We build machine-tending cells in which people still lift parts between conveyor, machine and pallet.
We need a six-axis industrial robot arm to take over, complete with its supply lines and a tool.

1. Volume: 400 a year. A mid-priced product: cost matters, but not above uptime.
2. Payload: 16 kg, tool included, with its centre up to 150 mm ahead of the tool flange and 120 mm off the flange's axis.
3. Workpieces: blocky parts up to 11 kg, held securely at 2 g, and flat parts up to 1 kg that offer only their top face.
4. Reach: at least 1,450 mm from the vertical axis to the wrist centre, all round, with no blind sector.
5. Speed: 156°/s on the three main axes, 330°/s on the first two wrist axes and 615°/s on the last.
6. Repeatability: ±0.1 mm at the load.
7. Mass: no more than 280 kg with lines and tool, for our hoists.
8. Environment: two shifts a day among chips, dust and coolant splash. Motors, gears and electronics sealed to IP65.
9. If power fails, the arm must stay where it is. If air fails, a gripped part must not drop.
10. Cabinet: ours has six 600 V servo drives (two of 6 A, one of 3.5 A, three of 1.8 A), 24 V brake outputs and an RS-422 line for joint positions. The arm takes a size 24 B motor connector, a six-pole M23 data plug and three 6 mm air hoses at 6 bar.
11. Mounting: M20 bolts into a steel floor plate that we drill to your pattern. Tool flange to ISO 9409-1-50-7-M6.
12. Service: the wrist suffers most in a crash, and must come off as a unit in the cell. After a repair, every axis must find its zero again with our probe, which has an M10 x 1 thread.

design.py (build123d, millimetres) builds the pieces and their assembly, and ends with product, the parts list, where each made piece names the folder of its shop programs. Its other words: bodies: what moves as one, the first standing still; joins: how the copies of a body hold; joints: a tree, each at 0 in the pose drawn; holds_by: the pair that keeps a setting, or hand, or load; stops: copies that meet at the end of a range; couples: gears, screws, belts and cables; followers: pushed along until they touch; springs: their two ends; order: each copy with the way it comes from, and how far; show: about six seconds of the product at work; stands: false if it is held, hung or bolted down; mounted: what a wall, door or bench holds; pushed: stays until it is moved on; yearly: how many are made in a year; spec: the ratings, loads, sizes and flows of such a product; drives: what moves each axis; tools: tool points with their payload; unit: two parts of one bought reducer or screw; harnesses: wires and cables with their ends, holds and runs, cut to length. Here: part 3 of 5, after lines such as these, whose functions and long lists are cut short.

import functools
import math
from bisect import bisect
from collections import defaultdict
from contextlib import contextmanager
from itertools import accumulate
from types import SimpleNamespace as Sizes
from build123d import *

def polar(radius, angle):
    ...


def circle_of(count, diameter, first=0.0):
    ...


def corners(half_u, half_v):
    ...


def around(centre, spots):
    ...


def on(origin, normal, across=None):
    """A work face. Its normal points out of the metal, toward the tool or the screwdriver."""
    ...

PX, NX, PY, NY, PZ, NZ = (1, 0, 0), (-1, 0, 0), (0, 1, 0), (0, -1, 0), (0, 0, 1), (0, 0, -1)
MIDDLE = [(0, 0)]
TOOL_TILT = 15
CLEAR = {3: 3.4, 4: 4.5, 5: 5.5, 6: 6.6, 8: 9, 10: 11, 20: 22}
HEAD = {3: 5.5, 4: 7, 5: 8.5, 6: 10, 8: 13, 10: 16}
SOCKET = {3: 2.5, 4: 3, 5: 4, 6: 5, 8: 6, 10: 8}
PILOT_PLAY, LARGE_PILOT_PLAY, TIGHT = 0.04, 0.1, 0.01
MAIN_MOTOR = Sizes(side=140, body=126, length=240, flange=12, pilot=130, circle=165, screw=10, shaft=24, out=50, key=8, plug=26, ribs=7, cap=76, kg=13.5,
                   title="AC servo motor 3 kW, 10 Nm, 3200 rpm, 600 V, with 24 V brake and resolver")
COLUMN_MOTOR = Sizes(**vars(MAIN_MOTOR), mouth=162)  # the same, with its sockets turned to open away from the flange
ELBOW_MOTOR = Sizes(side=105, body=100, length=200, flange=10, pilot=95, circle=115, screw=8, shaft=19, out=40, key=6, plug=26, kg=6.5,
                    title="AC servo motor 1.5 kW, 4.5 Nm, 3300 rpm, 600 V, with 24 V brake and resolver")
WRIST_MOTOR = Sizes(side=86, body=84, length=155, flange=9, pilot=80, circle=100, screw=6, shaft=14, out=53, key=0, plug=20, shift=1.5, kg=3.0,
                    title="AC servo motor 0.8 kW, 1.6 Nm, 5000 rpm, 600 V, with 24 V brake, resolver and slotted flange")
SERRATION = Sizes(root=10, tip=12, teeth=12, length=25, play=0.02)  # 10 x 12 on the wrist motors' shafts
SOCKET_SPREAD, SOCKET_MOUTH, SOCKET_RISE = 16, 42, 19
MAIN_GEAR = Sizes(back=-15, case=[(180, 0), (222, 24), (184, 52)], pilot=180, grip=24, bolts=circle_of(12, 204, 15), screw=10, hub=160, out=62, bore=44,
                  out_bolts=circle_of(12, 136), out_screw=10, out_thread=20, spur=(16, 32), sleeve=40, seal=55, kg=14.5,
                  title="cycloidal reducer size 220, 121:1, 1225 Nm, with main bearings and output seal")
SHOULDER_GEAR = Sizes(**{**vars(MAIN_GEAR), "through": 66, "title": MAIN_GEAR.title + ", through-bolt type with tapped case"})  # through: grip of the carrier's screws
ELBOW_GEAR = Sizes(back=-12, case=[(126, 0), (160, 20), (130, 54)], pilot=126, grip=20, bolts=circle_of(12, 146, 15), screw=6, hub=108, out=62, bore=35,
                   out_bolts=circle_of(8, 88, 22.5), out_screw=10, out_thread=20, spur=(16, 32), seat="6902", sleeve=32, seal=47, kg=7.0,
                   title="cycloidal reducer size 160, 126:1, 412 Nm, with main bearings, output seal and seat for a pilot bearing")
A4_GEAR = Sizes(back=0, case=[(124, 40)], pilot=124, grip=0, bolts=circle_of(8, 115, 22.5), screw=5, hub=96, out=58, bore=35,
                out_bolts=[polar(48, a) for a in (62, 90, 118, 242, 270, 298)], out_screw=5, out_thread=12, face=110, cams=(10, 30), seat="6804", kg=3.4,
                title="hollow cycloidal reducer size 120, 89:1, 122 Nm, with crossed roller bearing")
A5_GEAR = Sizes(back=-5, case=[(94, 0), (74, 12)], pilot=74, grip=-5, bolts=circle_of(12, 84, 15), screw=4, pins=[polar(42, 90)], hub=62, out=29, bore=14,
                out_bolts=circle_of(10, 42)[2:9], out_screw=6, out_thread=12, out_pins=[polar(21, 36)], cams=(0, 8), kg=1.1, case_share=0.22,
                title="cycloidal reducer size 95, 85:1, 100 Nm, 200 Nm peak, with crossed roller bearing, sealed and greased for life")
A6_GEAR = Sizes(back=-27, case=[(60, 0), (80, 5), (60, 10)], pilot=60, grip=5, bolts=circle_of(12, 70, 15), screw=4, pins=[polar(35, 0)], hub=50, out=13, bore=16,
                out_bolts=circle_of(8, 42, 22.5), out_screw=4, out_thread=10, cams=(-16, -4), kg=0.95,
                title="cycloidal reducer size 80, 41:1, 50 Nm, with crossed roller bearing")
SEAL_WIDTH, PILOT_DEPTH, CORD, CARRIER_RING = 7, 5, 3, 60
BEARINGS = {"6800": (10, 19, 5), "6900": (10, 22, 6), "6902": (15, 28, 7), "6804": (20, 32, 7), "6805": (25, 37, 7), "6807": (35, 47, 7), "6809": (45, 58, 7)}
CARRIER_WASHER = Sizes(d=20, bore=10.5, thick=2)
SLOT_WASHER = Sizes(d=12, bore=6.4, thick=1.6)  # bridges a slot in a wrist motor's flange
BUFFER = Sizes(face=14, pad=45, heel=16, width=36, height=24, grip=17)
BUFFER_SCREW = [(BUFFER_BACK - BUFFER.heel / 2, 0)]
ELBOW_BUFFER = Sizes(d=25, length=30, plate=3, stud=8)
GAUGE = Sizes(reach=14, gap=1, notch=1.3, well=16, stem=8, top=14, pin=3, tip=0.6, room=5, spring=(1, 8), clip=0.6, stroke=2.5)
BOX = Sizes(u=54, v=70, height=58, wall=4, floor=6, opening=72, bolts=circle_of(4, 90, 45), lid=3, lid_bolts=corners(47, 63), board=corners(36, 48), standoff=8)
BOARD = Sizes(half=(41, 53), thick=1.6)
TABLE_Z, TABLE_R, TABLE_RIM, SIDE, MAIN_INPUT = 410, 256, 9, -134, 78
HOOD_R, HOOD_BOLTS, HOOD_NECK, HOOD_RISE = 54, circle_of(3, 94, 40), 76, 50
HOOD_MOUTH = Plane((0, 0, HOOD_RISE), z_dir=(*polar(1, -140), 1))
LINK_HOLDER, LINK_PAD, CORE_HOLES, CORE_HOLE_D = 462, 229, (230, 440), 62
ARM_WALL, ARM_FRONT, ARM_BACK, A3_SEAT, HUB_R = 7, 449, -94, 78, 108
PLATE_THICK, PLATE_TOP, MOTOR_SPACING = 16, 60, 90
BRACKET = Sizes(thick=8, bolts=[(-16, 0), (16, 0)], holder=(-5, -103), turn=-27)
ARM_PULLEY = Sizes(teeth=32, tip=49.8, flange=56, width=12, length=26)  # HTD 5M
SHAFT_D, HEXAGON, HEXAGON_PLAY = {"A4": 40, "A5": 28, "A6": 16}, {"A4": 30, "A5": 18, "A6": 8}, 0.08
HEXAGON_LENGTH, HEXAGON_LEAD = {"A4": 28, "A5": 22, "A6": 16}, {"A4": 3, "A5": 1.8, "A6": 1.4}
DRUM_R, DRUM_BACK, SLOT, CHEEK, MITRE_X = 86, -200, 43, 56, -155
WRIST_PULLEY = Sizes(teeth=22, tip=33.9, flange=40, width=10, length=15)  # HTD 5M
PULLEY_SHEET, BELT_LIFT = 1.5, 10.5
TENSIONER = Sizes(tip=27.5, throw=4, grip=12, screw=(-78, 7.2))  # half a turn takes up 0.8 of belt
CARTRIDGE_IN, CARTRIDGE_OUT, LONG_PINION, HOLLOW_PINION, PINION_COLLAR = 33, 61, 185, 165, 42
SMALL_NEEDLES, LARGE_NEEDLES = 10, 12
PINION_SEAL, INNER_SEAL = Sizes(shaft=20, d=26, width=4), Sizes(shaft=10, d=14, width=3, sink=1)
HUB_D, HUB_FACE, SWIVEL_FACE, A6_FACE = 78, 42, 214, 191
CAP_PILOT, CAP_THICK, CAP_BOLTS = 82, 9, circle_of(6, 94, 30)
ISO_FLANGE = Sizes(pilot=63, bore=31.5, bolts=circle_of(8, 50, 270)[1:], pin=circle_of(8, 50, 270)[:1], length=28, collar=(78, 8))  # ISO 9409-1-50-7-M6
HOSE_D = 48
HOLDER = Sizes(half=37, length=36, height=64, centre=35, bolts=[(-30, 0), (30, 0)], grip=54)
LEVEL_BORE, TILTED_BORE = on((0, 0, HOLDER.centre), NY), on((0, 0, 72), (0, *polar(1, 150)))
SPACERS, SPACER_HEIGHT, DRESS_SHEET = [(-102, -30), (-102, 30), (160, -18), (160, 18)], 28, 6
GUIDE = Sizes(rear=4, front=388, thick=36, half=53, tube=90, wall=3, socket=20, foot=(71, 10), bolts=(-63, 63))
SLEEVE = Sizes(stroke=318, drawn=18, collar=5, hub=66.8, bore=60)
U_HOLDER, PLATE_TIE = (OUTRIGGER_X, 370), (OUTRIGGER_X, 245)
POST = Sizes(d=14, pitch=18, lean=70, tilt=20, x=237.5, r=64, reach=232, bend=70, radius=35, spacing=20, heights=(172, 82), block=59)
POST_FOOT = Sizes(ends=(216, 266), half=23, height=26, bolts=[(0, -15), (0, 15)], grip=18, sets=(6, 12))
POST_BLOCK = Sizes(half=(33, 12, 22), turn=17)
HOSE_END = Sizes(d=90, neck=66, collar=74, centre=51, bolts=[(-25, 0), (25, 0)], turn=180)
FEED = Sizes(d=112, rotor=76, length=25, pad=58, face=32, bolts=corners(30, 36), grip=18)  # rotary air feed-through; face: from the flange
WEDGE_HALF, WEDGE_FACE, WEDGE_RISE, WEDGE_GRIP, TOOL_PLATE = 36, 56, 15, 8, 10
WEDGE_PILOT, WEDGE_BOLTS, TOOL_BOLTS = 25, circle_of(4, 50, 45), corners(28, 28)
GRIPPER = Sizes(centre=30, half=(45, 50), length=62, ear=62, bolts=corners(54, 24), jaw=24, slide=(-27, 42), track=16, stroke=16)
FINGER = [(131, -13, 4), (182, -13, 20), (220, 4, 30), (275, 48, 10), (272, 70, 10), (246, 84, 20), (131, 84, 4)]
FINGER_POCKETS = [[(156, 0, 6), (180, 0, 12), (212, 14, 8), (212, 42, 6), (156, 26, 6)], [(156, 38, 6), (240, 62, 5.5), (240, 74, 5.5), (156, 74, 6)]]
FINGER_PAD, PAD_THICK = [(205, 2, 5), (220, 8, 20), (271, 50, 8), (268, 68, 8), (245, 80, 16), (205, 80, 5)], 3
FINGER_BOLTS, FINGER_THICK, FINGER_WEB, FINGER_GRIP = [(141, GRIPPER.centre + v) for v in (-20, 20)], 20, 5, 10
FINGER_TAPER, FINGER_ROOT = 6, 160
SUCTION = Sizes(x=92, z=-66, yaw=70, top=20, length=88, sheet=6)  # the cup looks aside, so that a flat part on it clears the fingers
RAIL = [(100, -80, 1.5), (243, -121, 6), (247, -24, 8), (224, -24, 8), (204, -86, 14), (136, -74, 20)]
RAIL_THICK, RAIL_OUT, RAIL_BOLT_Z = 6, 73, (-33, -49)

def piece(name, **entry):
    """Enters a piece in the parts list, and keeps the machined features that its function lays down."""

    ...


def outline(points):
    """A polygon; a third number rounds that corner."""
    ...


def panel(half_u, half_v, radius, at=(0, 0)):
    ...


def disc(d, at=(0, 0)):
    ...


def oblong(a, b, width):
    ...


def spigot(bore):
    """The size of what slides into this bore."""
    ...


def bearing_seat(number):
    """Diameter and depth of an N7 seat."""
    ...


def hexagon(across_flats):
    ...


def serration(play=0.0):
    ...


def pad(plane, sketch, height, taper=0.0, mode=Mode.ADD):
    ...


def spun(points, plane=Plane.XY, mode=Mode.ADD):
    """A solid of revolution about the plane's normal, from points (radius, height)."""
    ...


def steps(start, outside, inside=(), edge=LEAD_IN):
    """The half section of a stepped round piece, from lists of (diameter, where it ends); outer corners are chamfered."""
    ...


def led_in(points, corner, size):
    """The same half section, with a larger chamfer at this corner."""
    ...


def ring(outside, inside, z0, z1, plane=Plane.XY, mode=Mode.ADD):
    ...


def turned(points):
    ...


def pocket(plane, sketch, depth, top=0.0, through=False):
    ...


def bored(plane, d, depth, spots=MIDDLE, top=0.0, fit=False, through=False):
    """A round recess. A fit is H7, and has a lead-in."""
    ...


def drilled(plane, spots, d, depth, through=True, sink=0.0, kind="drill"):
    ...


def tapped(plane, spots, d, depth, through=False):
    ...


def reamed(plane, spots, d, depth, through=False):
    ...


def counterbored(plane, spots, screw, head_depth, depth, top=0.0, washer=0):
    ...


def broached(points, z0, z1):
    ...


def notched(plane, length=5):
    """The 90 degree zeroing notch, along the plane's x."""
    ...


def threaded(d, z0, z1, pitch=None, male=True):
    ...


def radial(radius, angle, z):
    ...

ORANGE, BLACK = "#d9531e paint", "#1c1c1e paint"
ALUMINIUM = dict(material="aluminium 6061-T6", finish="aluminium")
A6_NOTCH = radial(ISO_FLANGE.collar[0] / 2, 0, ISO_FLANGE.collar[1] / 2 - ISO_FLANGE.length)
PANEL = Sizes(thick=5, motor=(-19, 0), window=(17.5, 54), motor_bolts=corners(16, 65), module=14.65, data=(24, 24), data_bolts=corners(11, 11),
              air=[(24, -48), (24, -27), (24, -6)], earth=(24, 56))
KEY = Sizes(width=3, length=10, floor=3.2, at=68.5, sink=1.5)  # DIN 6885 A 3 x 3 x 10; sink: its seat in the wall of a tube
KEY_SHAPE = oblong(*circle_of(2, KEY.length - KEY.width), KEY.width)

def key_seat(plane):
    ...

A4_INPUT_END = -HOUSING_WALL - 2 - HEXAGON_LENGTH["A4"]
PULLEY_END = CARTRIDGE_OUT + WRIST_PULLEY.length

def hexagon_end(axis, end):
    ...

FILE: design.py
@piece("Tool flange", material="alloy steel 42CrMo4", finish="steel")
def make_tool_flange():
    back = -ISO_FLANGE.length
    with BuildPart() as p:
        turned(steps(back, [(ISO_FLANGE.collar[0], back + ISO_FLANGE.collar[1]), (spigot(ISO_FLANGE.pilot), 0)], [(A6_GEAR.hub, back + 2), (0, -6), (ISO_FLANGE.bore, 0)]))
        notched(A6_NOTCH, 9)
        tapped(Plane.XY, ISO_FLANGE.bolts, 6, 12)
        reamed(Plane.XY, ISO_FLANGE.pin, 6, 6)
        counterbored(Plane.XY, A6_GEAR.out_bolts, 4, ISO_FLANGE.length - 10, ISO_FLANGE.length - 2)
    return p.part


@piece("Seal cap", material="aluminium 6061-T6", finish=ORANGE)
def make_seal_cap():
    with BuildPart() as p:
        turned(steps(-3, [(spigot(CAP_PILOT), 0), (106, CAP_THICK)], [(66, 3), (75, CAP_THICK)]))
        counterbored(Plane.XY.offset(CAP_THICK), CAP_BOLTS, 4, 4.5, CAP_THICK)
        tapped(Plane.XY.offset(CAP_THICK), FEED.bolts, 5, CAP_THICK, through=True)
    return p.part


# ======== Hose package ========

DRESS_TOP = PLATE_TOP + SPACER_HEIGHT + DRESS_SHEET
GUIDE_Z = DRESS_TOP + GUIDE.half
GUIDE_ENDS = (GUIDE.rear + GUIDE.thick - GUIDE.socket, GUIDE.front - GUIDE.thick + GUIDE.socket)
GUIDE_LENGTH = GUIDE_ENDS[1] - GUIDE_ENDS[0]
GUIDE_BOLTS = [(x, y) for x in (GUIDE.rear + GUIDE.thick / 2, GUIDE.front - GUIDE.thick / 2) for y in GUIDE.bolts]
U_BOLTS = [(U_HOLDER[0], U_HOLDER[1] + u) for u, _ in HOLDER.bolts]
SPRING_SEAT = Sizes(d=80, depth=24)
SPRING = Sizes(wire=4.5, outer=76.4, coils=13, free=424, fitted=GUIDE.front + SPRING_SEAT.depth - GUIDE.rear - SLEEVE.drawn - SLEEVE.collar)
GRIP_RING = Sizes(d=66, width=10, boss=78)
NOZZLE = Sizes(foot=2 * GUIDE.half - 1, tip=82, bore=63, length=34, bolts=circle_of(4, 95, 45), grip=10)
INLET = Sizes(thick=10, bore=80, half=(50, GUIDE.half - 1))
FEED_X = SWIVEL_FACE + CAP_THICK + FEED.length / 2
POST_SOCKETS = Plane(Pos(POST.x - FEED_X, 0, POST.r - FEED.pad) * Rot(0, POST.tilt, 0))
POST_SPOTS = [(-POST.pitch / 2, 0), (POST.pitch / 2, 0)]
POST_SKEW = math.degrees(math.acos(POST.pitch / POST.spacing))  # one post reaches further, so that their upright ends stand in line with the hose
POST_STAGGER = polar(POST.spacing / 2, POST_SKEW)[1] / polar(1, POST.bend)[1]
BLOCK_BORES = circle_of(2, POST.spacing)
BLOCK_SEAT, BLOCK_BACK = on((0, -POST_BLOCK.half[1], 0), NY, Vector(PX).rotate(Axis.Y, -POST_BLOCK.turn)), on((0, POST_BLOCK.half[1], 0), PY)
GREASE_HOLE = radial(GUIDE.tube / 2, 90, 150)

@piece("Hose plate", **ALUMINIUM)
def make_hose_plate():
    wide, (x, y) = GUIDE.foot[0], U_HOLDER
    with BuildPart() as p:
        outrigger = [(x + 30, wide, 20), (x + 18, y + 40, 6), (x - 18, y + 40, 6), (x - 30, wide, 20)]
        pad(Plane.XY, outline([(-121, -wide, 6), (GUIDE.front, -wide, 6), (GUIDE.front, wide, 6), *outrigger, (-121, wide, 6)]), DRESS_SHEET)
        for v in (-7, 7):  # a bridge for a cable tie
            pad(Plane.XY, oblong(*around(PLATE_TIE, [(-2, v), (2, v)]), DRESS_SHEET), DRESS_SHEET, mode=Mode.SUBTRACT)
        top = Plane.XY.offset(DRESS_SHEET)
        drilled(top, SPACERS, CLEAR[6], DRESS_SHEET)
        tapped(top, GUIDE_BOLTS, 5, DRESS_SHEET, through=True)
        tapped(top, U_BOLTS, 6, DRESS_SHEET, through=True)
    return p.part


@piece("Hose bracket", material="aluminium 6061-T6", finish=BLACK)
def make_hose_bracket():
    """Holds the end of the elbow loop under the arm."""
    with BuildPart() as p:
        seat = [(*tuple((Pos(*BRACKET.holder) * Rot(0, 0, BRACKET.turn) * Pos(u, v)).position)[:2], 6) for u, v in ((-39, 18), (-39, -18), (39, -18), (39, 18))]
        pad(Plane.XY, outline([(27, 11, 6), (-27, 11, 6), *seat]), BRACKET.thick)
        top = Plane.XY.offset(BRACKET.thick)
        drilled(top, BRACKET.bolts, CLEAR[6], BRACKET.thick)
        tapped(top, around(BRACKET.holder, [polar(u, BRACKET.turn) for u, _ in HOLDER.bolts]), 6, BRACKET.thick, through=True)
    return p.part


def spacer(d, height):
    with BuildPart() as p:
        turned(steps(0, [(d, height)], [(CLEAR[6], height)]))
    return p.part


@piece("Spacer", material="aluminium 6061-T6", finish=ORANGE)
def make_spacer():
    return spacer(21, SPACER_HEIGHT)


@piece("Rail spacer", **ALUMINIUM)
def make_rail_spacer():
    return spacer(15, RAIL_OUT)


@piece("Guide block", material="acetal (POM)", finish="black plastic")
def make_guide_block():
    half, (wide, foot) = GUIDE.half, GUIDE.foot
    side = [(wide, -half), (wide, foot - half), (half, foot - half, 5.2), (half, half, 16)]
    with BuildPart() as p:
        pad(Plane.XY, outline(side + [(-u, *rest) for u, *rest in side[::-1]]), GUIDE.thick)
        bored(Plane.XY.offset(GUIDE.thick), GUIDE.tube - 0.15, GUIDE.socket, fit=True)
        bored(Plane.XY.offset(GUIDE.thick - GUIDE.socket), GUIDE.tube - 2 * GUIDE.wall, GUIDE.thick - GUIDE.socket, through=True)
        tapped(on((0, 0, 0), NZ), NOZZLE.bolts, 4, 11.5)
        drilled(on((0, -half, GUIDE.thick / 2), NY), [(u, 0) for u in GUIDE.bolts], CLEAR[5], foot)
    return p.part


@piece("Guide nozzle", material="acetal (POM)", finish="black plastic")
def make_guide_nozzle():
    """Seats the return spring, and leads the hose out of the front block by a flared bore."""
    bore, seat = NOZZLE.bore / 2, SPRING_SEAT.d / 2
    with BuildPart() as p:
        turned([(seat + 2, 0), (NOZZLE.foot / 2 - 1, 0), (NOZZLE.foot / 2, 1), (NOZZLE.foot / 2, NOZZLE.grip), (NOZZLE.foot / 2 - 3, NOZZLE.grip), (NOZZLE.tip / 2, NOZZLE.length),
                (bore + 7, NOZZLE.length), (bore + 2, NOZZLE.length - 5), (bore, SPRING_SEAT.depth), (seat, SPRING_SEAT.depth), (seat, 4)])
        counterbored(Plane.XY.offset(NOZZLE.length), NOZZLE.bolts, 4, NOZZLE.length - NOZZLE.grip, NOZZLE.length)
    return p.part


@piece("Inlet plate", **ALUMINIUM)
def make_inlet_plate():
    """The spring sleeve's rear stop."""
    with BuildPart() as p:
        pad(Plane.XY, panel(*INLET.half, 14), INLET.thick)
        drilled(Plane.XY.offset(INLET.thick), MIDDLE, INLET.bore, INLET.thick)
        drilled(Plane.XY.offset(INLET.thick), NOZZLE.bolts, CLEAR[4], INLET.thick)
    return p.part


@piece("Spring tube", material="aluminium 6063-T6", finish=BLACK)
def make_spring_tube():
    with BuildPart() as p:
        ring(GUIDE.tube, GUIDE.tube - 2 * GUIDE.wall, 0, GUIDE_LENGTH - 0.5)
        drilled(GREASE_HOLE, MIDDLE, 6, GUIDE.wall + 1)
    return p.part


@piece("Spring sleeve", material="acetal (POM)", finish="black plastic")
def make_spring_sleeve():
    """Carries the return spring, and takes the hose along by its grip ring"""
    with BuildPart() as p:
        length = GUIDE.front + SPRING_SEAT.depth - GUIDE.rear - SLEEVE.stroke
        turned(steps(-GRIP_RING.width, [(GRIP_RING.boss, 0), (GUIDE.tube - 2 * GUIDE.wall - 0.8, SLEEVE.collar), (SLEEVE.hub, length)], [(GRIP_RING.d, 0), (SLEEVE.bore, length)]))
    return p.part


@piece("Return spring", material="spring steel", finish="steel")
def make_return_spring():
    """18 N at the rear stop, 293 N at full stroke; drawn as the tube that its coils fill"""
    with BuildPart() as p:
        ring(SPRING.outer, SPRING.outer - 2 * SPRING.wire, 0, SPRING.fitted)
    return p.part


def upright(reach):
    """Where a post's bend ends."""
    return Pos(0, -POST.radius, reach) * Rot(POST.bend, 0, 0) * Pos(0, POST.radius, 0)


def post(reach, height):
    with BuildPart() as p:
        with BuildLine():
            arm = Line((0, 0, 0), (0, 0, reach))
            bend = TangentArc(arm @ 1, upright(reach).position, tangent=PZ)
            Line(bend @ 1, bend @ 1 + (bend % 1) * height)
        with BuildSketch():
            Circle(POST.d / 2)
        sweep()
    return p.part


@piece("Hose post", material="alloy steel 42CrMo4", finish="zinc steel")
def make_hose_post():
    return post(POST.reach - POST_STAGGER, POST.heights[0])


@piece("Short post", material="alloy steel 42CrMo4", finish="zinc steel")
def make_short_post():
    """Keeps the post block from turning."""
    return post(POST.reach + POST_STAGGER, POST.heights[1])


@piece("Post foot", **ALUMINIUM)
def make_post_foot():
    (rear, front), top = POST_FOOT.ends, Plane.XY.offset(POST_FOOT.height)
    with BuildPart() as p:
        pad(Plane.XY, panel((front - rear) / 2, POST_FOOT.half, 6, ((front + rear) / 2 - FEED_X, 0)), POST_FOOT.height)
        counterbored(top, POST_FOOT.bolts, 6, POST_FOOT.height - POST_FOOT.grip, POST_FOOT.height)
        bored(POST_SOCKETS, POST.d + 0.25, 0, POST_SPOTS, top=POST_FOOT.height + 3)
        for side, z in zip((NX, PX), POST_FOOT.sets):
            tapped(Plane(POST_SOCKETS.location * on((30 * side[0], 0, z), side).location), MIDDLE, 6, 16, through=True)
    return p.part


@piece("Post block", material="aluminium 6061-T6", finish=BLACK)
def make_post_block():
    """Slides on the posts and carries the hose's end."""
    length, width, height = POST_BLOCK.half
    with BuildPart() as p:
        pad(-BLOCK_BACK, panel(length, height, 10), 2 * width)
        drilled(Plane.XY.offset(height), BLOCK_BORES, POST.d + 0.5, 2 * height)
        counterbored(-BLOCK_SEAT.offset(-2 * width), HOSE_END.bolts, 6, 8, 2 * width)
        tapped(BLOCK_BACK, BLOCK_BORES, 6, 7, through=True)
    return p.part


# ======== Tool ========

WEDGE_TOP = Plane(Rot(0, TOOL_TILT, 0) * on((WEDGE_FACE, 0, WEDGE_RISE), PX).location)
PLATE_FRONT = on((WEDGE_FACE + TOOL_PLATE, 0, 0), PX)
PLATE_FOOT = SUCTION.z + SUCTION.top + SUCTION.sheet
FOOT_BOLTS = [(WEDGE_FACE + TOOL_PLATE / 2, y) for y in (-24, 4)]
EJECTOR_BOLTS, VALVE_BOLTS = [(10, 0), (50, 0)], [(-12, -7), (14, -7)]
VALVE_SEAT = Pos(148, -79) * Rot(0, 0, -TOOL_TILT)
RAIL_BOLTS = [(FEED_X, z) for z in RAIL_BOLT_Z]
FINGER_SLOPE = Plane(Pos(FINGER_ROOT, 0, FINGER_THICK) * Rot(0, FINGER_TAPER, 0))


@piece("Tool wedge", material="aluminium 6061-T6", finish="#b01c28 paint")
def make_tool_wedge():
    with BuildPart() as p:
        pad(on((FEED.face, 0, 0), PX), panel(WEDGE_HALF, WEDGE_HALF, 10), 40)
        split(bisect_by=WEDGE_TOP, keep=Keep.BOTTOM)
        bored(on((FEED.face, 0, 0), NX), WEDGE_PILOT, 4, fit=True)
        counterbored(on((FEED.face + 36, 0, 0), PX), WEDGE_BOLTS, 6, 36 - WEDGE_GRIP, 36)
        tapped(WEDGE_TOP, TOOL_BOLTS, 5, 12)
    return p.part


@piece("Tool plate", material="aluminium 6061-T6", finish="dark grey paint")
def make_tool_plate():
    side = [(WEDGE_HALF - 4, PLATE_FOOT), (WEDGE_HALF + 2, GRIPPER.centre - 40, 8), (GRIPPER.ear, GRIPPER.centre - 32, 6), (GRIPPER.ear, GRIPPER.centre + 32, 6)]
    with BuildPart() as p:
        pad(Plane.XY, outline(side + [(-u, *rest) for u, *rest in side[::-1]]), TOOL_PLATE)
        top = Plane.XY.offset(TOOL_PLATE)
        drilled(top, around((0, WEDGE_RISE), TOOL_BOLTS), CLEAR[5], TOOL_PLATE, sink=11.2)
        tapped(top, around((0, GRIPPER.centre), GRIPPER.bolts), 6, TOOL_PLATE, through=True)
        tapped(on((0, PLATE_FOOT, TOOL_PLATE / 2), NY), [(y, 0) for _, y in FOOT_BOLTS], 5, 12)
    return p.part


@piece("Ejector plate", material="aluminium 6061-T6", finish="dark grey paint")
def make_ejector_plate():
    with BuildPart() as p:
        pad(Plane.XY, outline([(WEDGE_FACE, 14, 3), (WEDGE_FACE, -34, 3), (100, -64, 8), (126, -54, 8), (102, 14, 8)]), SUCTION.sheet)
        drilled(Plane.XY.offset(SUCTION.sheet), FOOT_BOLTS + around((SUCTION.x, 0), [polar(u, -SUCTION.yaw) for u, _ in EJECTOR_BOLTS]), CLEAR[5], SUCTION.sheet)
    return p.part


@piece("Tool rail", material="aluminium 6061-T6", finish="dark grey paint")
def make_tool_rail():
    """Carries the ejector's regulator beside the swivel, far enough out to pass the fork and the hose that winds round it."""
    with BuildPart() as p:
        pad(Plane.XY, outline(RAIL), RAIL_THICK)
        top = Plane.XY.offset(RAIL_THICK)
        drilled(top, RAIL_BOLTS, CLEAR[6], RAIL_THICK)
        drilled(Plane(top.location * VALVE_SEAT), VALVE_BOLTS, CLEAR[4], RAIL_THICK)
    return p.part


def finger(hand):
    """Tapers to its tip; two pockets leave a rib along each edge and one between them."""
    def handed(points):
        return [(u, hand * v, *rest) for u, v, *rest in points]

    with BuildPart() as p:
        pad(Plane.XY, outline(handed(FINGER)), FINGER_THICK)
        back = Plane.XY.offset(FINGER_THICK)
        for points in FINGER_POCKETS:
            pocket(back, outline(handed(points)), FINGER_THICK - FINGER_WEB)
        counterbored(back, handed(FINGER_BOLTS), 6, FINGER_THICK - FINGER_GRIP, FINGER_THICK)
        split(bisect_by=FINGER_SLOPE, keep=Keep.BOTTOM)
    return p.part


@piece("Finger", material="aluminium 6061-T6", finish="dark grey paint")
def make_finger():
    return finger(1)


@piece("Far finger", material="aluminium 6061-T6", finish="dark grey paint")
def make_far_finger():
    return finger(-1)


@piece("Finger pad", material="rubber NBR", finish="black rubber")
def make_finger_pad():
    """At a friction of 0.6 the pair holds 360 N; the heaviest workpiece, 11 kg, asks 220 N at 2 g."""
    with BuildPart() as p:
        pad(Plane.XY, outline(FINGER_PAD), PAD_THICK)
    return p.part


@piece("Resolver board", material="FR4", finish="green plastic")
def make_resolver_board():
    """Reads the six resolvers and keeps the zero positions"""
    with BuildPart() as p:
        pad(Plane.XY, panel(*BOARD.half, 0), BOARD.thick)
        drilled(Plane.XY.offset(BOARD.thick), BOX.board, 3.2, BOARD.thick)
    return p.part


# ======== Bought parts ========


@functools.cache
def screw(d, length, standard="ISO4762"):
    kind = {"ISO4762": "Cap screw", "ISO7380": "Button screw", "ISO10642": "Countersunk screw", "ISO4026": "Set screw"}[standard]

    @piece(f"{kind} M{d}x{length}", bought=f"{standard} M{d}x{length}")
    def make_screw():
        r, head = d / 2, HEAD[d] / 2
        top = {"ISO4762": [(r, 0), (head, 0), (head, 0.9 * d), (head - 0.1 * d, d), (0, d)], "ISO10642": [(r, -0.62 * d), (1.12 * d, 0), (0, 0)],
               "ISO7380": [(r, 0), (0.95 * d, 0), (0.95 * d, 0.1 * d), (0.45 * d, 0.55 * d), (0, 0.55 * d)], "ISO4026": [(r, 0), (0, 0)]}[standard]
        with BuildPart() as p:
            spun([(0, -length), (r - 0.4, -length), (r, 0.4 - length), *top])
            pad(on((0, 0, top[-1][1]), NZ), outline(hexagon(SOCKET[d] if standard == "ISO4762" else 0.55 * d)), 0.45 * d, mode=Mode.SUBTRACT)
        return p.part

    return make_screw


def round_part(name, points, male=None, key=0, **entry):
    """A bought part that is a solid of revolution, with a socket for this hexagon key."""

    @piece(name, **entry)
    def make_round_part():
        with BuildPart() as p:
            spun(points)
            if male:
                threaded(*male)
            if key:
                pad(on((0, 0, max(z for _, z in points)), NZ), outline(hexagon(key)), 0.8 * key, mode=Mode.SUBTRACT)
        return p.part

    return make_round_part


def sleeve(outside, inside, z0, z1):
    return steps(z0, [(outside, z1)], [(inside, z1)], 0)


@functools.cache
def bearing(number):
    bore, outside, width = BEARINGS[number]
    split = bore + 0.32 * (outside - bore)
    entry = dict(bought=f"ball bearing {number}-2RS, {bore} x {outside} x {width}", material="steel", finish="steel", grams=round((outside**2 - bore**2) * width / 450, 1))
    balls = bore + 0.75 * (outside - bore)
    inner = steps(0, [(split, 0.3 * width), (balls, 0.7 * width), (split, width)], [(bore, width)], 0.3)
    outer = steps(0, [(outside, width)], [(split + 0.1, 0.3 * width - 0.03), (balls + 0.04, 0.7 * width + 0.03), (split + 0.1, width)], 0.3)
    return round_part(f"Bearing {number} inner", inner, **entry), round_part(f"Bearing {number} outer", outer, **entry)


@functools.cache
def lip_seal(shaft, outside, width, rubber="NBR"):
    r, big = shaft / 2, outside / 2
    k = min(1, (big - r) / 6)  # a seal of the narrow series has thinner walls
    section = [(r + k, 0), (big + 0.15 * k, 0), (big + 0.15 * k, width), (big - 1.5 * k, width), (big - 1.5 * k, 1.5 * k), (r + 2.5 * k, 1.5 * k), (r + 2.5 * k, width - k), (r + k, width - k),
               (r - 0.3 * k, width - 2 * k), (r - 0.3 * k, width - 3 * k)]
    kind = "radial shaft seal DIN 3760" if k == 1 else f"narrow {rubber} radial shaft seal"
    return round_part(f"Lip seal {shaft}", section, bought=f"{kind} {shaft} x {outside} x {width}", material=f"rubber {rubber}", finish="black rubber", grams=k * k * outside / 3)


@functools.cache
def o_ring(bore):
    @piece(f"O-ring {bore}", bought=f"ORING {bore}x{CORD}")
    def make_o_ring():
        with BuildPart() as p:
            Torus((bore + CORD) / 2, CORD / 2)
        return p.part

    return make_o_ring


def motor_sockets(size):
    """Mouths of the angled power and resolver sockets."""
    z, out = (-size.mouth, NZ) if hasattr(size, "mouth") else (SOCKET_MOUTH - size.length, PZ)
    return [on((size.body / 2 + SOCKET_RISE, way * SOCKET_SPREAD, z), out) for way in (1, -1)]


def servo_motor(name, size, like=None):
    """Housing, stator, brake, resolver and rotor of one size of motor; like: the motor whose insides it shares."""
    end, room = -size.length, size.body - 12
    stack, brake, resolver = (0.58 * end, -size.flange - 8), (0.78 * end, 0.64 * end), (0.95 * end, 0.87 * end)
    gap = round(0.55 * room)

    def entry(share, finish, material="steel"):
        return dict(bought=size.title, material=material, finish=finish, grams=round(1000 * share * size.kg))

    @piece(f"{name} housing", **entry(0.27, BLACK, "aluminium"))
    def make_housing():
        bolts = circle_of(4, size.circle, 45)
        with BuildPart() as p:
            pad(Plane.XY.offset(end), panel(size.body / 2, size.body / 2, size.body / 12), size.length - size.flange)
            chamfer(p.faces().sort_by(Axis.Z)[0].edges(), 3)
            with Locations(*[(*spot, end / 2) for spot in bolts]):
                Box(*[HEAD[size.screw] + 2] * 2, size.length, rotation=(0, 0, 45), mode=Mode.SUBTRACT)
                Cylinder(size.body / 2 - bolts[0][0] + 3, size.length, mode=Mode.SUBTRACT)
            for seam in (0.61 * end, 0.84 * end):
                pad(Plane.XY.offset(seam), panel(size.body, size.body, 0) - panel(size.body / 2 - 1, size.body / 2 - 1, 0), 1.5, mode=Mode.SUBTRACT)
            pad(Plane.XY.offset(-size.flange), panel(size.side / 2, size.side / 2, 6), size.flange)
            ring(spigot(size.pilot), 0, 0, 3)
            for mouth in motor_sockets(size):
                pad(mouth.offset(4 - SOCKET_MOUTH), panel(SOCKET_RISE / 2 + 1, size.plug / 2 - 1, 0, (-SOCKET_RISE / 2 - 1, 0)), size.plug)
                spun(steps(2 - SOCKET_MOUTH, [(size.plug + 2, -12), (size.plug - 2, 0)], edge=1), mouth)
            if hasattr(size, "ribs"):
                for angle in (90, 180, 270):
                    for k in range(size.ribs):
                        v = 10 * (k - size.ribs // 2)
                        pad(radial(size.body / 2 - 3, angle, 0), oblong((0.82 * end, v), (-2 * size.flange, v), 5), 3, mode=Mode.SUBTRACT)
                spun(steps(0, [(size.cap, 7)], edge=2), on((0, 0, end + 2), NZ))
            spun(steps(resolver[0] - 2, [(50, resolver[1] + 1), (size.shaft + 0.06, brake[0]), (room, -size.flange - 3), (size.shaft + 0.06, 3)], edge=0), mode=Mode.SUBTRACT)
            for u, v in bolts:
                hole = oblong((u, v - size.shift), (u, v + size.shift), CLEAR[size.screw]) if hasattr(size, "shift") else disc(CLEAR[size.screw], (u, v))
                pad(Plane.XY.offset(-size.flange), hole, size.flange, mode=Mode.SUBTRACT)
            for spot in corners(0.28 * size.body, 0.28 * size.body):  # screws of the rear cap
                spun(steps(0, [(HEAD[4], 3)]), on((*spot, end), NZ))
                pad(on((*spot, end - 3), PZ), outline(hexagon(SOCKET[4])), 2, mode=Mode.SUBTRACT)
        return p.part

    if like:
        return Sizes(size=size, rotor=like.rotor, fixed=[make_housing, *like.fixed[1:]])

    @piece(f"{name} rotor", **entry(0.23, "steel"))
    def make_rotor():
        plain = size.out if size.key else size.out - SERRATION.length
        with BuildPart() as p:
            spun(steps(resolver[0], [(size.shaft, stack[0]), (gap - 1, stack[1]), (size.shaft + 6, -size.flange - 3.05), (size.shaft, plain)]))
            if size.key:
                pad(radial(size.shaft / 2 - 2, 0, size.out / 2 + 2), oblong((8 - size.out / 2, 0), (size.out / 2 - 8, 0), size.key), 4.5)
            else:
                pad(Plane.XY.offset(plain), outline(serration()), SERRATION.length)
        return p.part

    return Sizes(size=size, rotor=make_rotor, fixed=[
        make_housing,
        round_part(f"{name} stator", sleeve(room, gap, *stack), **entry(0.36, "copper")),
        round_part(f"{name} brake", sleeve(room - 14, size.shaft + 1, *brake), **entry(0.12, "blackened steel")),
        round_part(f"{name} resolver", sleeve(50, size.shaft + 1, *resolver), **entry(0.02, "brass"))])


def cycloidal_reducer(name, size):
    """Case, main bearing and carrier of one size of reducer."""
    front, pilot = size.case[-1][1], size.hub - PILOT_PLAY
    width, race = round((front - size.back) / 6), size.hub + (size.pilot - size.hub) // 3
    rings, share = (size.back + 2, front - 2 - width), getattr(size, "case_share", 0.35)

    def entry(share, finish="steel"):
        return dict(bought=size.title, material="steel", finish=finish, grams=round(1000 * share * size.kg))

    @piece(f"{name} case", **entry(share, "blackened steel"))
    def make_case():
        with BuildPart() as p:
            spun(steps(size.back, [(spigot(d) if d == size.pilot else d, z) for d, z in size.case], [(size.hub + 0.5, front)]))
            for z in rings:
                ring(race, 0, z, z + width, mode=Mode.SUBTRACT)
            if hasattr(size, "through"):
                tapped(on((0, 0, 0), NZ), size.bolts, size.screw, size.grip, through=True)
            elif size.grip:
                drilled(Plane.XY.offset(max(size.grip, 0)), size.bolts, CLEAR[size.screw], abs(size.grip))
                if hasattr(size, "pins"):
                    reamed(Plane.XY.offset(max(size.grip, 0)), size.pins, 4, abs(size.grip))
            else:
                tapped(on((0, 0, 0), NZ), size.bolts, size.screw, 10)
        return p.part

    @piece(f"{name} carrier", **entry(0.94 - share))
    def make_carrier():
        face = getattr(size, "face", size.hub) - PILOT_PLAY
        outside = [(pilot, rings[0] + width + 0.05), (size.hub + 0.4, rings[1] - 0.05), *([(pilot, front + 1)] if face > pilot else []), (face, size.out)]
        inside = [(size.bore, size.out)]
        if hasattr(size, "seat"):
            seat, deep = bearing_seat(size.seat)
            inside = [(size.bore, size.out - deep - 5), (round(seat) - 4, size.out - deep), (seat, size.out)]
        if hasattr(size, "spur"):  # the planet gears, drawn as a ring of the carrier without teeth
            inside = [(size.bore, size.spur[0]), (size.sleeve - 0.9, size.spur[1]), *inside]
        with BuildPart() as p:
            spun(steps(size.back, outside, inside))
            if hasattr(size, "cams"):
                ring(size.bore + 5.06, 0, size.cams[0] - 0.03, size.cams[1] + 0.03, mode=Mode.SUBTRACT)
            if hasattr(size, "through"):
                counterbored(on((0, 0, size.back), NZ), size.out_bolts, size.out_screw, size.out - size.back - size.through, size.out - size.back)
            else:
                tapped(Plane.XY.offset(size.out), size.out_bolts, size.out_screw, size.out_thread)
            if hasattr(size, "out_pins"):
                reamed(Plane.XY.offset(size.out), size.out_pins, 6, 7)
        return p.part

    return Sizes(size=size, case=make_case, carrier=make_carrier, rings=rings, entry=entry(0.04),
                 bearing=round_part(f"{name} main bearing", sleeve(race, size.hub + 0.02, 0, width), **entry(0.01)))


MAIN_SERVO, ELBOW_SERVO, WRIST_SERVO = servo_motor("Main motor", MAIN_MOTOR), servo_motor("Elbow motor", ELBOW_MOTOR), servo_motor("Wrist motor", WRIST_MOTOR)
COLUMN_SERVO = servo_motor("Column motor", COLUMN_MOTOR, MAIN_SERVO)
MAIN_UNIT, SHOULDER_UNIT, ELBOW_UNIT = cycloidal_reducer("Main reducer", MAIN_GEAR), cycloidal_reducer("Shoulder reducer", SHOULDER_GEAR), cycloidal_reducer("Elbow reducer", ELBOW_GEAR)
A4_UNIT, A5_UNIT, A6_UNIT = cycloidal_reducer("A4 reducer", A4_GEAR), cycloidal_reducer("A5 reducer", A5_GEAR), cycloidal_reducer("A6 reducer", A6_GEAR)
INPUT_SCREW_Z = 30


def input_gear(motor, gear, length, tip=()):
    """The reducer's input gear, keyed on the motor's shaft and locked by a set screw. Its pinion ends at length from the motor's flange."""
    with BuildPart() as p:
        outside = [(gear.sleeve, motor.out + 8), (motor.shaft, length + gear.spur[0] - gear.spur[1]), (gear.sleeve - 1, length), *tip]
        spun(steps(3.5, outside, [(motor.shaft, motor.out + 1), (0, outside[-1][1])]))
        pad(Plane.XY, panel(motor.shaft / 4 + 1.4, motor.key / 2, 0, (motor.shaft / 4 + 1.4, 0)), motor.out + 1, mode=Mode.SUBTRACT)
        tapped(radial(gear.sleeve / 2, 90, INPUT_SCREW_Z), MIDDLE, 6, (gear.sleeve - motor.shaft) / 2 + 1, through=True)
    return p.part


@piece("Main reducer input", **MAIN_UNIT.entry)
def make_main_input():
    """Enters through the carrier."""
    return input_gear(MAIN_MOTOR, MAIN_GEAR, MAIN_INPUT)


@piece("Shoulder reducer input", **SHOULDER_UNIT.entry)
def make_shoulder_input():
    """Enters from behind the case."""
    return input_gear(MAIN_MOTOR, SHOULDER_GEAR, MAIN_INPUT)


@piece("Elbow reducer input", **ELBOW_UNIT.entry)
def make_elbow_input():
    """Spans the arm; the journal at its far end floats in a bearing in the carrier."""
    end, (journal, _, width) = A3_SEAT - SIDE + ELBOW_GEAR.out, BEARINGS[ELBOW_GEAR.seat]
    return input_gear(ELBOW_MOTOR, ELBOW_GEAR, A3_SEAT - SIDE + ELBOW_GEAR.spur[1], [(ELBOW_MOTOR.shaft, end - width - 2), (journal - TIGHT, end + 1)])


@piece("A4 reducer input", **A4_UNIT.entry)
def make_a4_input():
    with BuildPart() as p:
        section = steps(A4_INPUT_END, [(A4_GEAR.bore - 0.06, 45)], [(PINION_SEAL.d - TIGHT, A4_INPUT_END + PINION_SEAL.width + LARGE_NEEDLES), (23, 45)])
        spun(led_in(section, (A4_GEAR.bore / 2 - 0.03, A4_INPUT_END), HEXAGON_LEAD["A4"]))
        ring(A4_GEAR.bore + 5, A4_GEAR.bore - 1, *A4_GEAR.cams)
        hexagon_end("A4", A4_INPUT_END + HEXAGON_LENGTH["A4"])
    return p.part


@piece("A5 reducer input", **A5_UNIT.entry)
def make_a5_input():
    end = CHEEK - PULLEY_END + 0.3
    with BuildPart() as p:
        spun(steps(end, [(10, A5_GEAR.back), (A5_GEAR.bore - 0.06, A5_GEAR.out - 2)], edge=0.3))
        ring(A5_GEAR.bore + 5, 0, *A5_GEAR.cams)
        key_seat(radial(KEY.floor, 0, CHEEK - KEY.at))
        tapped(on((0, 0, end), NZ), MIDDLE, 4, 8)
    return p.part


@piece("A6 reducer input", **A6_UNIT.entry)
def make_a6_input():
    with BuildPart() as p:
        ring(A6_GEAR.bore - 0.06, 0, A6_GEAR.back, A6_GEAR.out - 2)
        ring(A6_GEAR.bore + 5, 0, *A6_GEAR.cams)
        ring(10.2, 0, A6_GEAR.back, LONG_PINION - A6_FACE - HEXAGON_LENGTH["A6"] + 1, mode=Mode.SUBTRACT)
        broached(hexagon(HEXAGON["A6"] + HEXAGON_PLAY), A6_GEAR.back, LONG_PINION - A6_FACE + 1)
    return p.part


def toothed_belt(name, pulley, centres):
    """The belt's back, without its teeth"""

    @piece(name, bought=f"toothed belt HTD {5 * pulley.teeth + 2 * centres}-5M-9", material="rubber CR", finish="black rubber", grams=15)
    def make_belt():
        with BuildPart() as p:
            pad(Plane.XY, oblong((0, 0), (centres, 0), pulley.tip + 3), 9)
            pad(Plane.XY, oblong((0, 0), (centres, 0), pulley.tip), 9, mode=Mode.SUBTRACT)
        return p.part

    return make_belt


make_arm_belt, make_wrist_belt = toothed_belt("Arm belt", ARM_PULLEY, MOTOR_SPACING), toothed_belt("Wrist belt", WRIST_PULLEY, -MITRE_X)
PLASTIC, METAL, RUBBER = dict(material="PA6", finish="black plastic"), dict(material="steel", finish="steel"), dict(material="rubber NBR", finish="black rubber")
ELBOW_STOP = "stop buffer 25 x 30, rubber 90 Shore A on a steel plate with M6 stud"
make_elbow_buffer = round_part("Elbow buffer", steps(ELBOW_BUFFER.plate, [(ELBOW_BUFFER.d, ELBOW_BUFFER.length)]), bought=ELBOW_STOP, grams=16, **RUBBER)
make_elbow_buffer_plate = round_part("Elbow buffer plate", steps(-ELBOW_BUFFER.stud, [(6, 0), (ELBOW_BUFFER.d, ELBOW_BUFFER.plate)]), (6, 0, -ELBOW_BUFFER.stud), bought=ELBOW_STOP, grams=13, **METAL)
make_carrier_washer = round_part("Carrier washer", sleeve(CARRIER_WASHER.d, CARRIER_WASHER.bore, 0, CARRIER_WASHER.thick), bought="ISO7089 M10")  # hardened, 300 HV
make_slot_washer = round_part("Slot washer", sleeve(SLOT_WASHER.d, SLOT_WASHER.bore, 0, SLOT_WASHER.thick), bought="ISO7089 M6")  # hardened, 300 HV
make_gauge_cap = round_part("Gauge cap", steps(5, [(13, GAUGE.top + 1.5)], [(10, GAUGE.top), (0, GAUGE.top + 1.5)]), (10, 5, GAUGE.top, 1, False), bought="screw cap M10 x 1", grams=1, **PLASTIC)
make_oil_plug = round_part("Oil plug", steps(-8, [(10, 0), (14, 3)]), (10, 0, -8), 5, bought="oil plug M10 x 1.5 with sealing coat", grams=7, **METAL)
make_filler_plug = round_part("Filler plug", steps(-10, [(10, 0)]), (10, 0, -10), 5, bought="headless oil plug M10 x 1.5 with sealing coat", grams=5, **METAL)
make_core_cap = round_part("Core cap", steps(-8, [(CORE_HOLE_D + 0.8, 0), (CORE_HOLE_D + 6, 1.5)], [(CORE_HOLE_D - 4, 0), (0, 1.5)]),
                           bought="sealing plug 62", material="rubber NBR", finish="black rubber", grams=10)
make_end_cap = round_part("End cap", steps(-7, [(42.4, 0)], [(38, -2), (0, 0)]), bought="gearbox end cap 42 x 7", material="rubber NBR", finish="black rubber", grams=12)
make_cable_boot = round_part("Cable boot", [(8.5, -36), (14, -36), (14, -30), (30, -22), (36.4, -7), (36.4, 0), (39, 0), (39, 2), (33, 2), (33, -7), (27.5, -20), (12, -27), (8.5, -27)],
                             bought="split cable grommet 72 for a bundle of 17", material="rubber EPDM", finish="black rubber", grams=24)
make_cable_grommet = round_part("Cable grommet", [(14.5, -25), (34, -25), (34, -7), (36.4, -6), (36.4, 0), (39, 0), (39, 2), (30, 2), (14.5, -15)],
                                bought="split cable grommet 72 for a bundle of 29", material="rubber EPDM", finish="black rubber", grams=75)
make_grease_plug = round_part("Grease plug", steps(-2.5, [(6.3, 0), (11, 4)]), bought="blanking plug 6", grams=0.6, **RUBBER)
make_dowel = round_part("Dowel", steps(0, [(6, 12)]), bought="ISO2338 6x12")
make_small_dowel = round_part("Small dowel", steps(0, [(4, 12)]), bought="ISO2338 4x12")
make_washer = round_part("Wide washer", sleeve(12, 4.3, 0, 1), bought="washer DIN 9021 M4", grams=1, **METAL)
make_lock_washer = round_part("Earth lock washer", sleeve(10, 5.3, 0, 0.6), bought="serrated lock washer DIN 6798 A M5", grams=0.3, **METAL)
make_earth_stud = round_part("Earth stud", steps(-16, [(5, 0), (9.5, 2.8)]), (5, 0, -16), 3, bought="earth stud M5 x 16", material="brass", finish="brass", grams=4)
make_standoff = round_part("Standoff", sleeve(4.2, 3, 0, BOX.standoff), bought="STANDOFF M3x8")
make_small_needles = round_part("Needle bearing 10", sleeve(14, 10.04, 0, SMALL_NEEDLES), bought="needle bearing HK1010", grams=4, **METAL)
make_large_needles = round_part("Needle bearing 20", sleeve(26, 20.04, 0, LARGE_NEEDLES), bought="needle bearing HK2012", grams=14, **METAL)
# Wear rings and grip ring are half shells that close into the conduit's grooves; drawn as plain rings
make_wear_ring = round_part("Wear ring", [(HOSE_D / 2, -17), (30, -17), (36.5, 0, 30), (30, 17), (HOSE_D / 2, 17)], bought="rubber hose protector for conduit 48", grams=60, **RUBBER)
make_grip_ring = round_part("Grip ring", sleeve(GRIP_RING.d + 0.6, HOSE_D, -GRIP_RING.width, 0), bought="split rubber clamping insert for conduit 48", grams=24, **RUBBER)
make_air_union = round_part("Air union", steps(-14, [(8, -5), (10, 0), (14, 16)], [(4, 16)]), (10, 0, -5), bought="push-in bulkhead union 6 mm, M10", material="brass", finish="chrome", grams=14)
make_suction_cup = round_part("Suction cup", [(2, -8), (4, -8), (4, 0), (9, 0), (9, 6), (19, 12), (13, 18), (21, 28), (19, 29), (9, 18), (2, 16)], (8, 0, -8),
                              bought="bellows suction cup 42, M8", material="silicone", finish="#8fb4d8 plastic", grams=22)


BLOCK_STOP = "block buffer 36 x 24 x 45, rubber 90 Shore A bonded to a steel heel"


@piece("Buffer", bought=BLOCK_STOP, grams=47, **RUBBER)
def make_buffer():
    with BuildPart() as p:
        pad(Plane.XY, panel(BUFFER.pad / 2, BUFFER.width / 2, 1, (BUFFER.pad / 2 - BUFFER.face, 0)), BUFFER.height)
    return p.part

@piece("Buffer heel", bought=BLOCK_STOP, grams=98, **METAL)
def make_buffer_heel():
    with BuildPart() as p:
        pad(Plane.XY, panel(BUFFER.heel / 2, BUFFER.width / 2, 0, BUFFER_SCREW[0]), BUFFER.height)
        counterbored(Plane.XY.offset(BUFFER.height), BUFFER_SCREW, 6, BUFFER.height - BUFFER.grip, BUFFER.height)
    return p.part


@piece("Terminal cap", bought="push-on cover for an M5 earth terminal", grams=10, **RUBBER)
def make_terminal_cap():
    with BuildPart() as p:
        spun([(5.5, 0), (15, 0), (13, 20, 6), (0, 20), (0, 7), (HEAD[5] / 2 - 0.15, 7), (HEAD[5] / 2 - 0.15, 2), (5.5, 2)])
        pad(Plane.XY, panel(8, 5, 0, (11, 0)), 7, mode=Mode.SUBTRACT)
    return p.part


@piece("Feeler clip", bought="DIN6799 2.3")
def make_feeler_clip():
    with BuildPart() as p:
        pad(Plane.XY, disc(6) - disc(2.3) - panel(2, 0.97, 0, (2, 0)), GAUGE.clip)
    return p.part


@piece("Key", bought="parallel key DIN 6885 A 3 x 3 x 10", grams=0.65, **METAL)
def make_key():
    with BuildPart() as p:
        pad(Plane.XY, KEY_SHAPE, KEY.width)
    return p.part


@piece("Belt tensioner", bought="eccentric tension pulley HTD 5M, 18 teeth, with ball bearing", grams=45, **METAL)
def make_belt_tensioner():
    """The wheel idles on its hub; drawn as one with it and without teeth"""
    with BuildPart() as p:
        spun(steps(0, [(20, BELT_LIFT), (TENSIONER.tip, BELT_LIFT + 9)]), Plane((0, -TENSIONER.throw, 0)))
        counterbored(Plane.XY.offset(BELT_LIFT + 9), MIDDLE, 5, BELT_LIFT + 9 - TENSIONER.grip, BELT_LIFT + 9)
    return p.part


@piece("Earth nut", bought="ISO4032 M5")
def make_earth_nut():
    with BuildPart() as p:
        pad(Plane.XY, outline(hexagon(8)) - disc(5), 4.7)
    return p.part


def holder_body(bore=LEVEL_BORE, collar=0):
    """Two halves whose ribs lie in the conduit's grooves; drawn as one with a plain bore"""
    with BuildPart() as p:
        pad(on((0, HOLDER.length / 2, 0), NY), outline([(HOLDER.half, 0), (HOLDER.half, HOLDER.height, 12), (-HOLDER.half, HOLDER.height, 12), (-HOLDER.half, 0)]), HOLDER.length)
        if collar:
            ring(collar, 0, -HOLDER.length / 2, HOLDER.length / 2, bore)
        ring(HOSE_D, 0, -HOLDER.height, HOLDER.height, bore, Mode.SUBTRACT)
        top = HOLDER.height + collar
        counterbored(Plane.XY.offset(top), HOLDER.bolts, 6, top - HOLDER.grip, top)
    return p.part


@piece("Hose holder", bought="hinged conduit clamp 48", grams=95, **PLASTIC)
def make_hose_holder():
    return holder_body()


@piece("Tilted hose holder", bought="conduit clamp 48 with ball seat, locked at 30 degrees", grams=140, **PLASTIC)
def make_tilted_hose_holder():
    return holder_body(TILTED_BORE, 80)


END_CLAMP = dict(bought="conduit end clamp 48 with swivel bearing and strain relief", **PLASTIC)
END_BORE = on((0, 0, HOSE_END.centre), PX)


@piece("Hose end", grams=130, **END_CLAMP)
def make_hose_end():
    r = HOSE_END.d / 2
    with BuildPart() as p:
        pad(Plane.XY, panel(32, 14, 8), 15)
        spun([(0, -27), (r - 6, -27), (r + 2, 0, 80), (r - 6, 27), (0, 27)], END_BORE)
        spun(steps(-27, [(HOSE_END.neck + 0.2, -12.1), (HOSE_END.collar + 0.4, 12.1), (HOSE_END.neck + 0.2, 27)], edge=0), END_BORE, Mode.SUBTRACT)
        tapped(on((0, 0, 0), NZ), HOSE_END.bolts, 6, 10.5)
    return p.part


@piece("Hose end swivel", grams=150, **END_CLAMP)
def make_hose_end_swivel():
    """Grips the conduit, and turns with it as it winds round the wrist."""
    with BuildPart() as p:
        spun(steps(-28, [(HOSE_END.neck, -12), (HOSE_END.collar, 12), (HOSE_END.neck, 34)]))
        spun([(0, 33), (39, 33, 5), (39, 62, 14), (0, 62)])
        spun([(0, -28), (HOSE_D / 2 + 4, -28), (HOSE_D / 2, -4), (HOSE_D / 2, 62), (0, 62)], mode=Mode.SUBTRACT)
    return p.part


@piece("Hose elbow", bought="flanged conduit elbow 48", grams=360, **PLASTIC)
def make_hose_elbow():
    with BuildPart() as p:
        spun([(0, 0), (HOOD_R, 0), (HOOD_R, HOOD_RISE + 48, 46), (0, HOOD_RISE + 48)])
        spun(steps(0, [(60, HOOD_NECK)], edge=2), HOOD_MOUTH)
        spun([(0, 0), (38, 0), (38, HOOD_RISE + 36, 34), (0, HOOD_RISE + 36)], mode=Mode.SUBTRACT)
        ring(HOSE_D, 0, 0, HOOD_NECK, HOOD_MOUTH, Mode.SUBTRACT)
        counterbored(Plane.XY.offset(100), HOOD_BOLTS, 5, 92, 100)
    return p.part


@piece("Cable clamp", bought="cable clamp 22 with one lug", grams=6, **PLASTIC)
def make_cable_clamp():
    with BuildPart() as p:
        pad(Plane.XY, disc(28), 4)
        ring(28, 22, -14, -5, on((0, 0, 17), PX))
        drilled(Plane.XY.offset(4), MIDDLE, CLEAR[5], 4)
    return p.part


@piece("Motor socket", bought="heavy-duty EMC bulkhead connector size 24 B, six 6-pole modules 830 V 16 A, earthed frame with six screen clamps", material="aluminium", finish="grey paint", grams=380)
def make_motor_socket():
    with BuildPart() as p:
        pad(Plane.XY, panel(21.5, 70, 4), 4)
        pad(Plane.XY, panel(21, 60, 4), 28)
        pad(Plane.XY.offset(-8), panel(17, 52, 3), 8)
        pocket(Plane.XY.offset(28), panel(18, 56, 3), 14)
        drilled(Plane.XY.offset(4), PANEL.motor_bolts, CLEAR[4], 4)
    return p.part


@piece("Data socket", bought="M23 flange socket, 6 poles", material="brass", finish="chrome", grams=45)
def make_data_socket():
    with BuildPart() as p:
        pad(Plane.XY, panel(14.5, 14.5, 3), 3)
        spun(steps(-8, [(19.6, 0), (23, 22)], [(0, 10), (19, 22)]))
        drilled(Plane.XY.offset(3), PANEL.data_bolts, CLEAR[3], 3)
    return p.part


GRIPPER_UNIT = dict(bought="parallel gripper with air cylinder, grip-keeping check valves and a branch of its opening line, 16 mm a jaw, 600 N at 6 bar")
JAW_IN, JAW_OUT = 2 + GRIPPER.stroke, 16 + GRIPPER.stroke
GRIPPER_PORTS = [on((u, GRIPPER.half[1] + 7, 26), NZ, NY) for u in (-7, 7)]
GRIPPER_BRANCH = on((GRIPPER.half[0] + 10, -56, 6), NY, NX)  # leaves the opening line ahead of the check valves, and works the cup's vent valve


def fitting(mouth, length=16):
    """A push-in fitting for a 6 mm hose, which opens at this plane."""
    spun(steps(-length, [(10, 0)], [(0, -8), (4, 0)]), mouth)


def elbow_fitting(mouth, stem=9):
    """Its stem points along the plane's x."""
    fitting(mouth)
    ring(11, 0, -6, stem, Plane(mouth.offset(-14).origin, z_dir=mouth.x_dir))


def slide_section(play=0.0):
    """The jaws' T-slides lie side by side, so that each is nearly as long as the body."""
    half = [(14 + play, -16 - play), (14 + play, play - 6), (9 + play, play - 6), (9 + play, play)]
    return outline(around((GRIPPER.track, GRIPPER.length), half + [(-u, v) for u, v in half[::-1]]))


@piece("Gripper body", material="aluminium", finish="dark grey paint", grams=1150, **GRIPPER_UNIT)
def make_gripper_body():
    with BuildPart() as p:
        pad(Plane.XY, panel(*GRIPPER.half, 5), GRIPPER.length)
        pad(Plane.XY, panel(GRIPPER.ear, 32, 5), 10)
        for way in (PX, NX):
            start = GRIPPER.slide[0] - GRIPPER.stroke
            pad(Plane((start * way[0], 0, 0), (0, way[0], 0), way), slide_section(0.04), GRIPPER.slide[1] - start, mode=Mode.SUBTRACT)
        drilled(Plane.XY.offset(10), GRIPPER.bolts, CLEAR[6], 10)
        for side in (PX, NX):  # slots for the jaws' sensors
            for v in (-36, 36):
                pad(on((GRIPPER.half[0] * side[0], v, 36), side).offset(-4), panel(2, 26, 0), 4, mode=Mode.SUBTRACT)
        elbow_fitting(GRIPPER_BRANCH, 12)
        for mouth in GRIPPER_PORTS:
            elbow_fitting(mouth)
    return p.part


@piece("Gripper jaw", grams=360, **METAL, **GRIPPER_UNIT)
def make_gripper_jaw():
    with BuildPart() as p:
        pad(on((GRIPPER.slide[0], 0, 0), PX), slide_section(), GRIPPER.slide[1] - GRIPPER.slide[0])
        pad(on((JAW_IN, 0, GRIPPER.length), PX), panel(9, 1, 0, (GRIPPER.track, 0)), JAW_OUT - JAW_IN)
        pad(on((JAW_IN, 0, GRIPPER.length), PX), outline([(-30, 0.5), (30, 0.5), (30, GRIPPER.jaw), (-30, GRIPPER.jaw)]), JAW_OUT - JAW_IN)
        tapped(on((JAW_OUT, 0, 0), PX), [(w - GRIPPER.centre, u - PLATE_FRONT.origin.X) for u, w in FINGER_BOLTS], 6, JAW_OUT - JAW_IN, through=True)
    return p.part


FEED_UNIT = dict(bought="rotary air feed-through for flange ISO 9409-1-50, three ways, 10 bar", material="aluminium")
FEED_PAD = on((*polar(FEED.pad, 90 - POST.lean), FEED.length / 2), (*polar(1, 90 - POST.lean), 0), PZ)
FEED_INLETS = [*(radial(FEED.d / 2 + 13, angle, FEED.length / 2) for angle in (-14, -29)), on((-34, -FEED.d / 2 - 13, FEED.length / 2), NY)]
FEED_OUTLETS = [Plane(radial(FEED.rotor / 2 + 12, angle, FEED.face + 5).location * Rot(0, 45, 0)) for angle in (100, 80, -14)]
EJECTOR_INLET, EJECTOR_VENT = on((-27, 0, 0), NX), on((-27, 8, 8), NX)
VALVE_INLET, VALVE_OUTLET = on((32, 11, -14), PX, PZ), on((-15, -10, 25), NY, NZ)


@piece("Feed-through ring", finish=ORANGE, grams=420, **FEED_UNIT)
def make_feed_ring():
    """Stands with the swivel, so that A6 turns without the hose."""
    r = FEED.d / 2
    with BuildPart() as p:
        spun(steps(0, [(FEED.d, FEED.length)], edge=2))
        pad(FEED_PAD.offset(-14), panel(FEED.length / 2, POST_FOOT.half, 0), 14)
        pad(Plane.XY, outline([(0, 0), (-r - 1, -10), (-r - 1, -r - 1, 2), (-10, -r - 1)]), FEED.length)
        for mouth in FEED_INLETS:
            fitting(mouth)
        ring(FEED.rotor + 0.1, 0, 0, FEED.length, mode=Mode.SUBTRACT)
        counterbored(Plane.XY.offset(FEED.length), FEED.bolts, 5, FEED.length - FEED.grip, FEED.length)
        tapped(FEED_PAD, POST_FOOT.bolts, 6, 14)
        tapped(on((-r - 1, 0, FEED.length / 2), NX), [(z, 0) for z in RAIL_BOLT_Z], 6, 13)
    return p.part


@piece("Feed-through rotor", finish="aluminium", grams=380, **FEED_UNIT)
def make_feed_rotor():
    with BuildPart() as p:
        spun(steps(-5, [(FEED.rotor, FEED.face), (spigot(WEDGE_PILOT), FEED.face + 3)], [(ISO_FLANGE.pilot, 0), (0, FEED.face + 3)]))
        for mouth in FEED_OUTLETS:
            fitting(mouth, 19)
        drilled(on((0, 0, 0), NZ), WEDGE_BOLTS, CLEAR[6], FEED.face)
        pocket(on((0, 0, 0), NZ, NX), oblong(*around(ISO_FLANGE.pin[0], circle_of(2, 1, 90)), 6.02), 7)  # the dowel only clocks it
    return p.part


@piece("Ejector", bought="vacuum ejector with silencer, check valve and air-piloted vent valve, 6 bar", material="aluminium", finish=BLACK, grams=280)
def make_ejector():
    with BuildPart() as p:
        pad(on((-14, 0, 0), PX), panel(15, SUCTION.top, 6), 78)
        spun(steps(60, [(28, SUCTION.length - 8), (18, SUCTION.length)], edge=2), on((0, 0, 0), PX))
        spun([(0, 20), (12, 20, 2), (12, 96, 9), (0, 96)], on((0, 0, -22), PX))
        for mouth in (EJECTOR_INLET, EJECTOR_VENT):
            fitting(mouth)
        tapped(Plane.XY.offset(SUCTION.top), EJECTOR_BOLTS, 5, 12)
        tapped(on((SUCTION.length, 0, 0), PX), MIDDLE, 8, 11)
    return p.part


@piece("Air regulator", bought="miniature pressure regulator, 6 mm push-in", material="aluminium", finish="#232c4a plastic", grams=60)
def make_air_regulator():
    with BuildPart() as p:
        pad(Plane.XY, outline([(-24, -12, 4), (24, -12, 4), (24, 16, 6), (11, 16, 6), (8, 3, 3), (-2, 3, 3), (-4, 13, 5), (-24, 13, 8)]), 18)
        spun(steps(0, [(6, 12), (11, 22)], edge=1), on((19, -11, 10), NY))
        elbow_fitting(VALVE_INLET, 15)
        elbow_fitting(VALVE_OUTLET)
        tapped(on((0, 0, 0), NZ), [(u, -v) for u, v in VALVE_BOLTS], 4, 8)
    return p.part


# ======== Places and order of assembly ========

PLACES, BODIES, JOINS, ORDER = defaultdict(list), defaultdict(list), [], [[]]


def point(frame, *local):
    return [round(v, 3) for v in (frame * Pos(*local)).position]


def way(frame, local=PZ):
    return [round(v, 6) for v in (frame * Pos(*local)).position - frame.position]


def at(frame, plane, u=0, v=0, lift=0, turn=0):
    return frame * plane.location * Pos(u, v, lift) * Rot(0, 0, turn)


def over(place):
    """The same place, upside down."""
    return place * Rot(180, 0, 0)


def copy(make, on_body, place):
    PLACES[make.piece].append(place)
    BODIES[on_body].append(f"{make.piece}-{len(PLACES[make.piece])}")
    return BODIES[on_body][-1]


def step(names, direction, travel):
    ORDER[-1].append({"put": names, "from": direction, "travel": travel} if any("put" in s for s in ORDER[-1]) else {"put": names})
    return names


def put(make, on_body, place, direction=PZ, travel=60, press=None):
    name = step([copy(make, on_body, place)], way(place, direction), travel)[0]
    if press:
        JOINS.append([name, press, "press"])
    return name


def screws(on_body, place, spots, d, length, lift=0, standard="ISO4762", travel=0):
    return step([copy(screw(d, length, standard), on_body, place * Pos(u, v, lift)) for u, v in spots], way(place), length + 15 + travel)


@contextmanager
def group(name, direction, travel):
    ORDER.append([])
    yield
    inner = ORDER.pop()
    ORDER[-1].append({"group": name, "steps": inner})
    step(["@" + name], direction, travel)


def fit_bearing(number, place, direction, travel, inner_body, shaft, outer_body, seat):
    inner, outer = step([copy(make, on_body, place) for make, on_body in zip(bearing(number), (inner_body, outer_body))], way(place, direction), travel)
    JOINS.extend([[ring_name, mate, "press"] for ring_name, mate in ((inner, shaft), (outer, seat)) if mate])
    return inner, outer


def fit_motor(axis, servo, place, on_body, rotor_body):
    names = step([*(copy(make, on_body, place) for make in servo.fixed), copy(servo.rotor, rotor_body, place)], way(place, NZ), 90)
    MOTORS[axis] = Sizes(housing=names[0], stator=names[1], rotor=names[-1], place=place, size=servo.size)


def motor_screws(axis, on_body, length, travel=0):
    size = MOTORS[axis].size
    seat, bolts = over(MOTORS[axis].place) * Pos(0, 0, size.flange), circle_of(4, size.circle, 45)
    if hasattr(size, "shift"):
        step([copy(make_slot_washer, on_body, seat * Pos(*spot)) for spot in bolts], way(seat), size.length)
        seat *= Pos(0, 0, SLOT_WASHER.thick)
    screws(on_body, seat, bolts, size.screw, length, travel=size.length + travel)


def fit_reducer(axis, unit, place, case_body, carrier_body, make_input=None, input_body=None, direction=PZ):
    names = [copy(unit.case, case_body, place), copy(unit.carrier, carrier_body, place), *(copy(unit.bearing, case_body, place * Pos(0, 0, z)) for z in unit.rings)]
    CARRIERS[axis] = names[1]
    if make_input:
        names.append(INPUTS.setdefault(axis, copy(make_input, input_body, place)))
    step(names, way(place, direction), 110)


def fit_main_reducer(axis, unit, place, case_body, carrier_body, length):
    put(o_ring(unit.size.pilot), case_body, place * Pos(0, 0, -0.4 * CORD))
    fit_reducer(axis, unit, place, case_body, carrier_body)
    screws(case_body, place, unit.size.bolts, unit.size.screw, length, unit.size.grip, travel=40)


def fit_main_motor(axis, servo, gear, make_input, seat, on_body, casting, length, travel):
    place, rotor = over(seat), f"{axis} rotor"
    put(lip_seal(gear.sleeve, gear.seal, SEAL_WIDTH), on_body, place * Pos(0, 0, PILOT_DEPTH), NZ, travel, press=casting)
    with group(f"{axis} motor", way(seat), travel):
        fit_motor(axis, servo, place, on_body, rotor)
        INPUTS[axis] = put(make_input, rotor, place)
        screws(rotor, at(place, radial(servo.size.shaft / 2, 90, INPUT_SCREW_Z)), MIDDLE, 6, 6, 6, "ISO4026")
    motor_screws(axis, on_body, length)
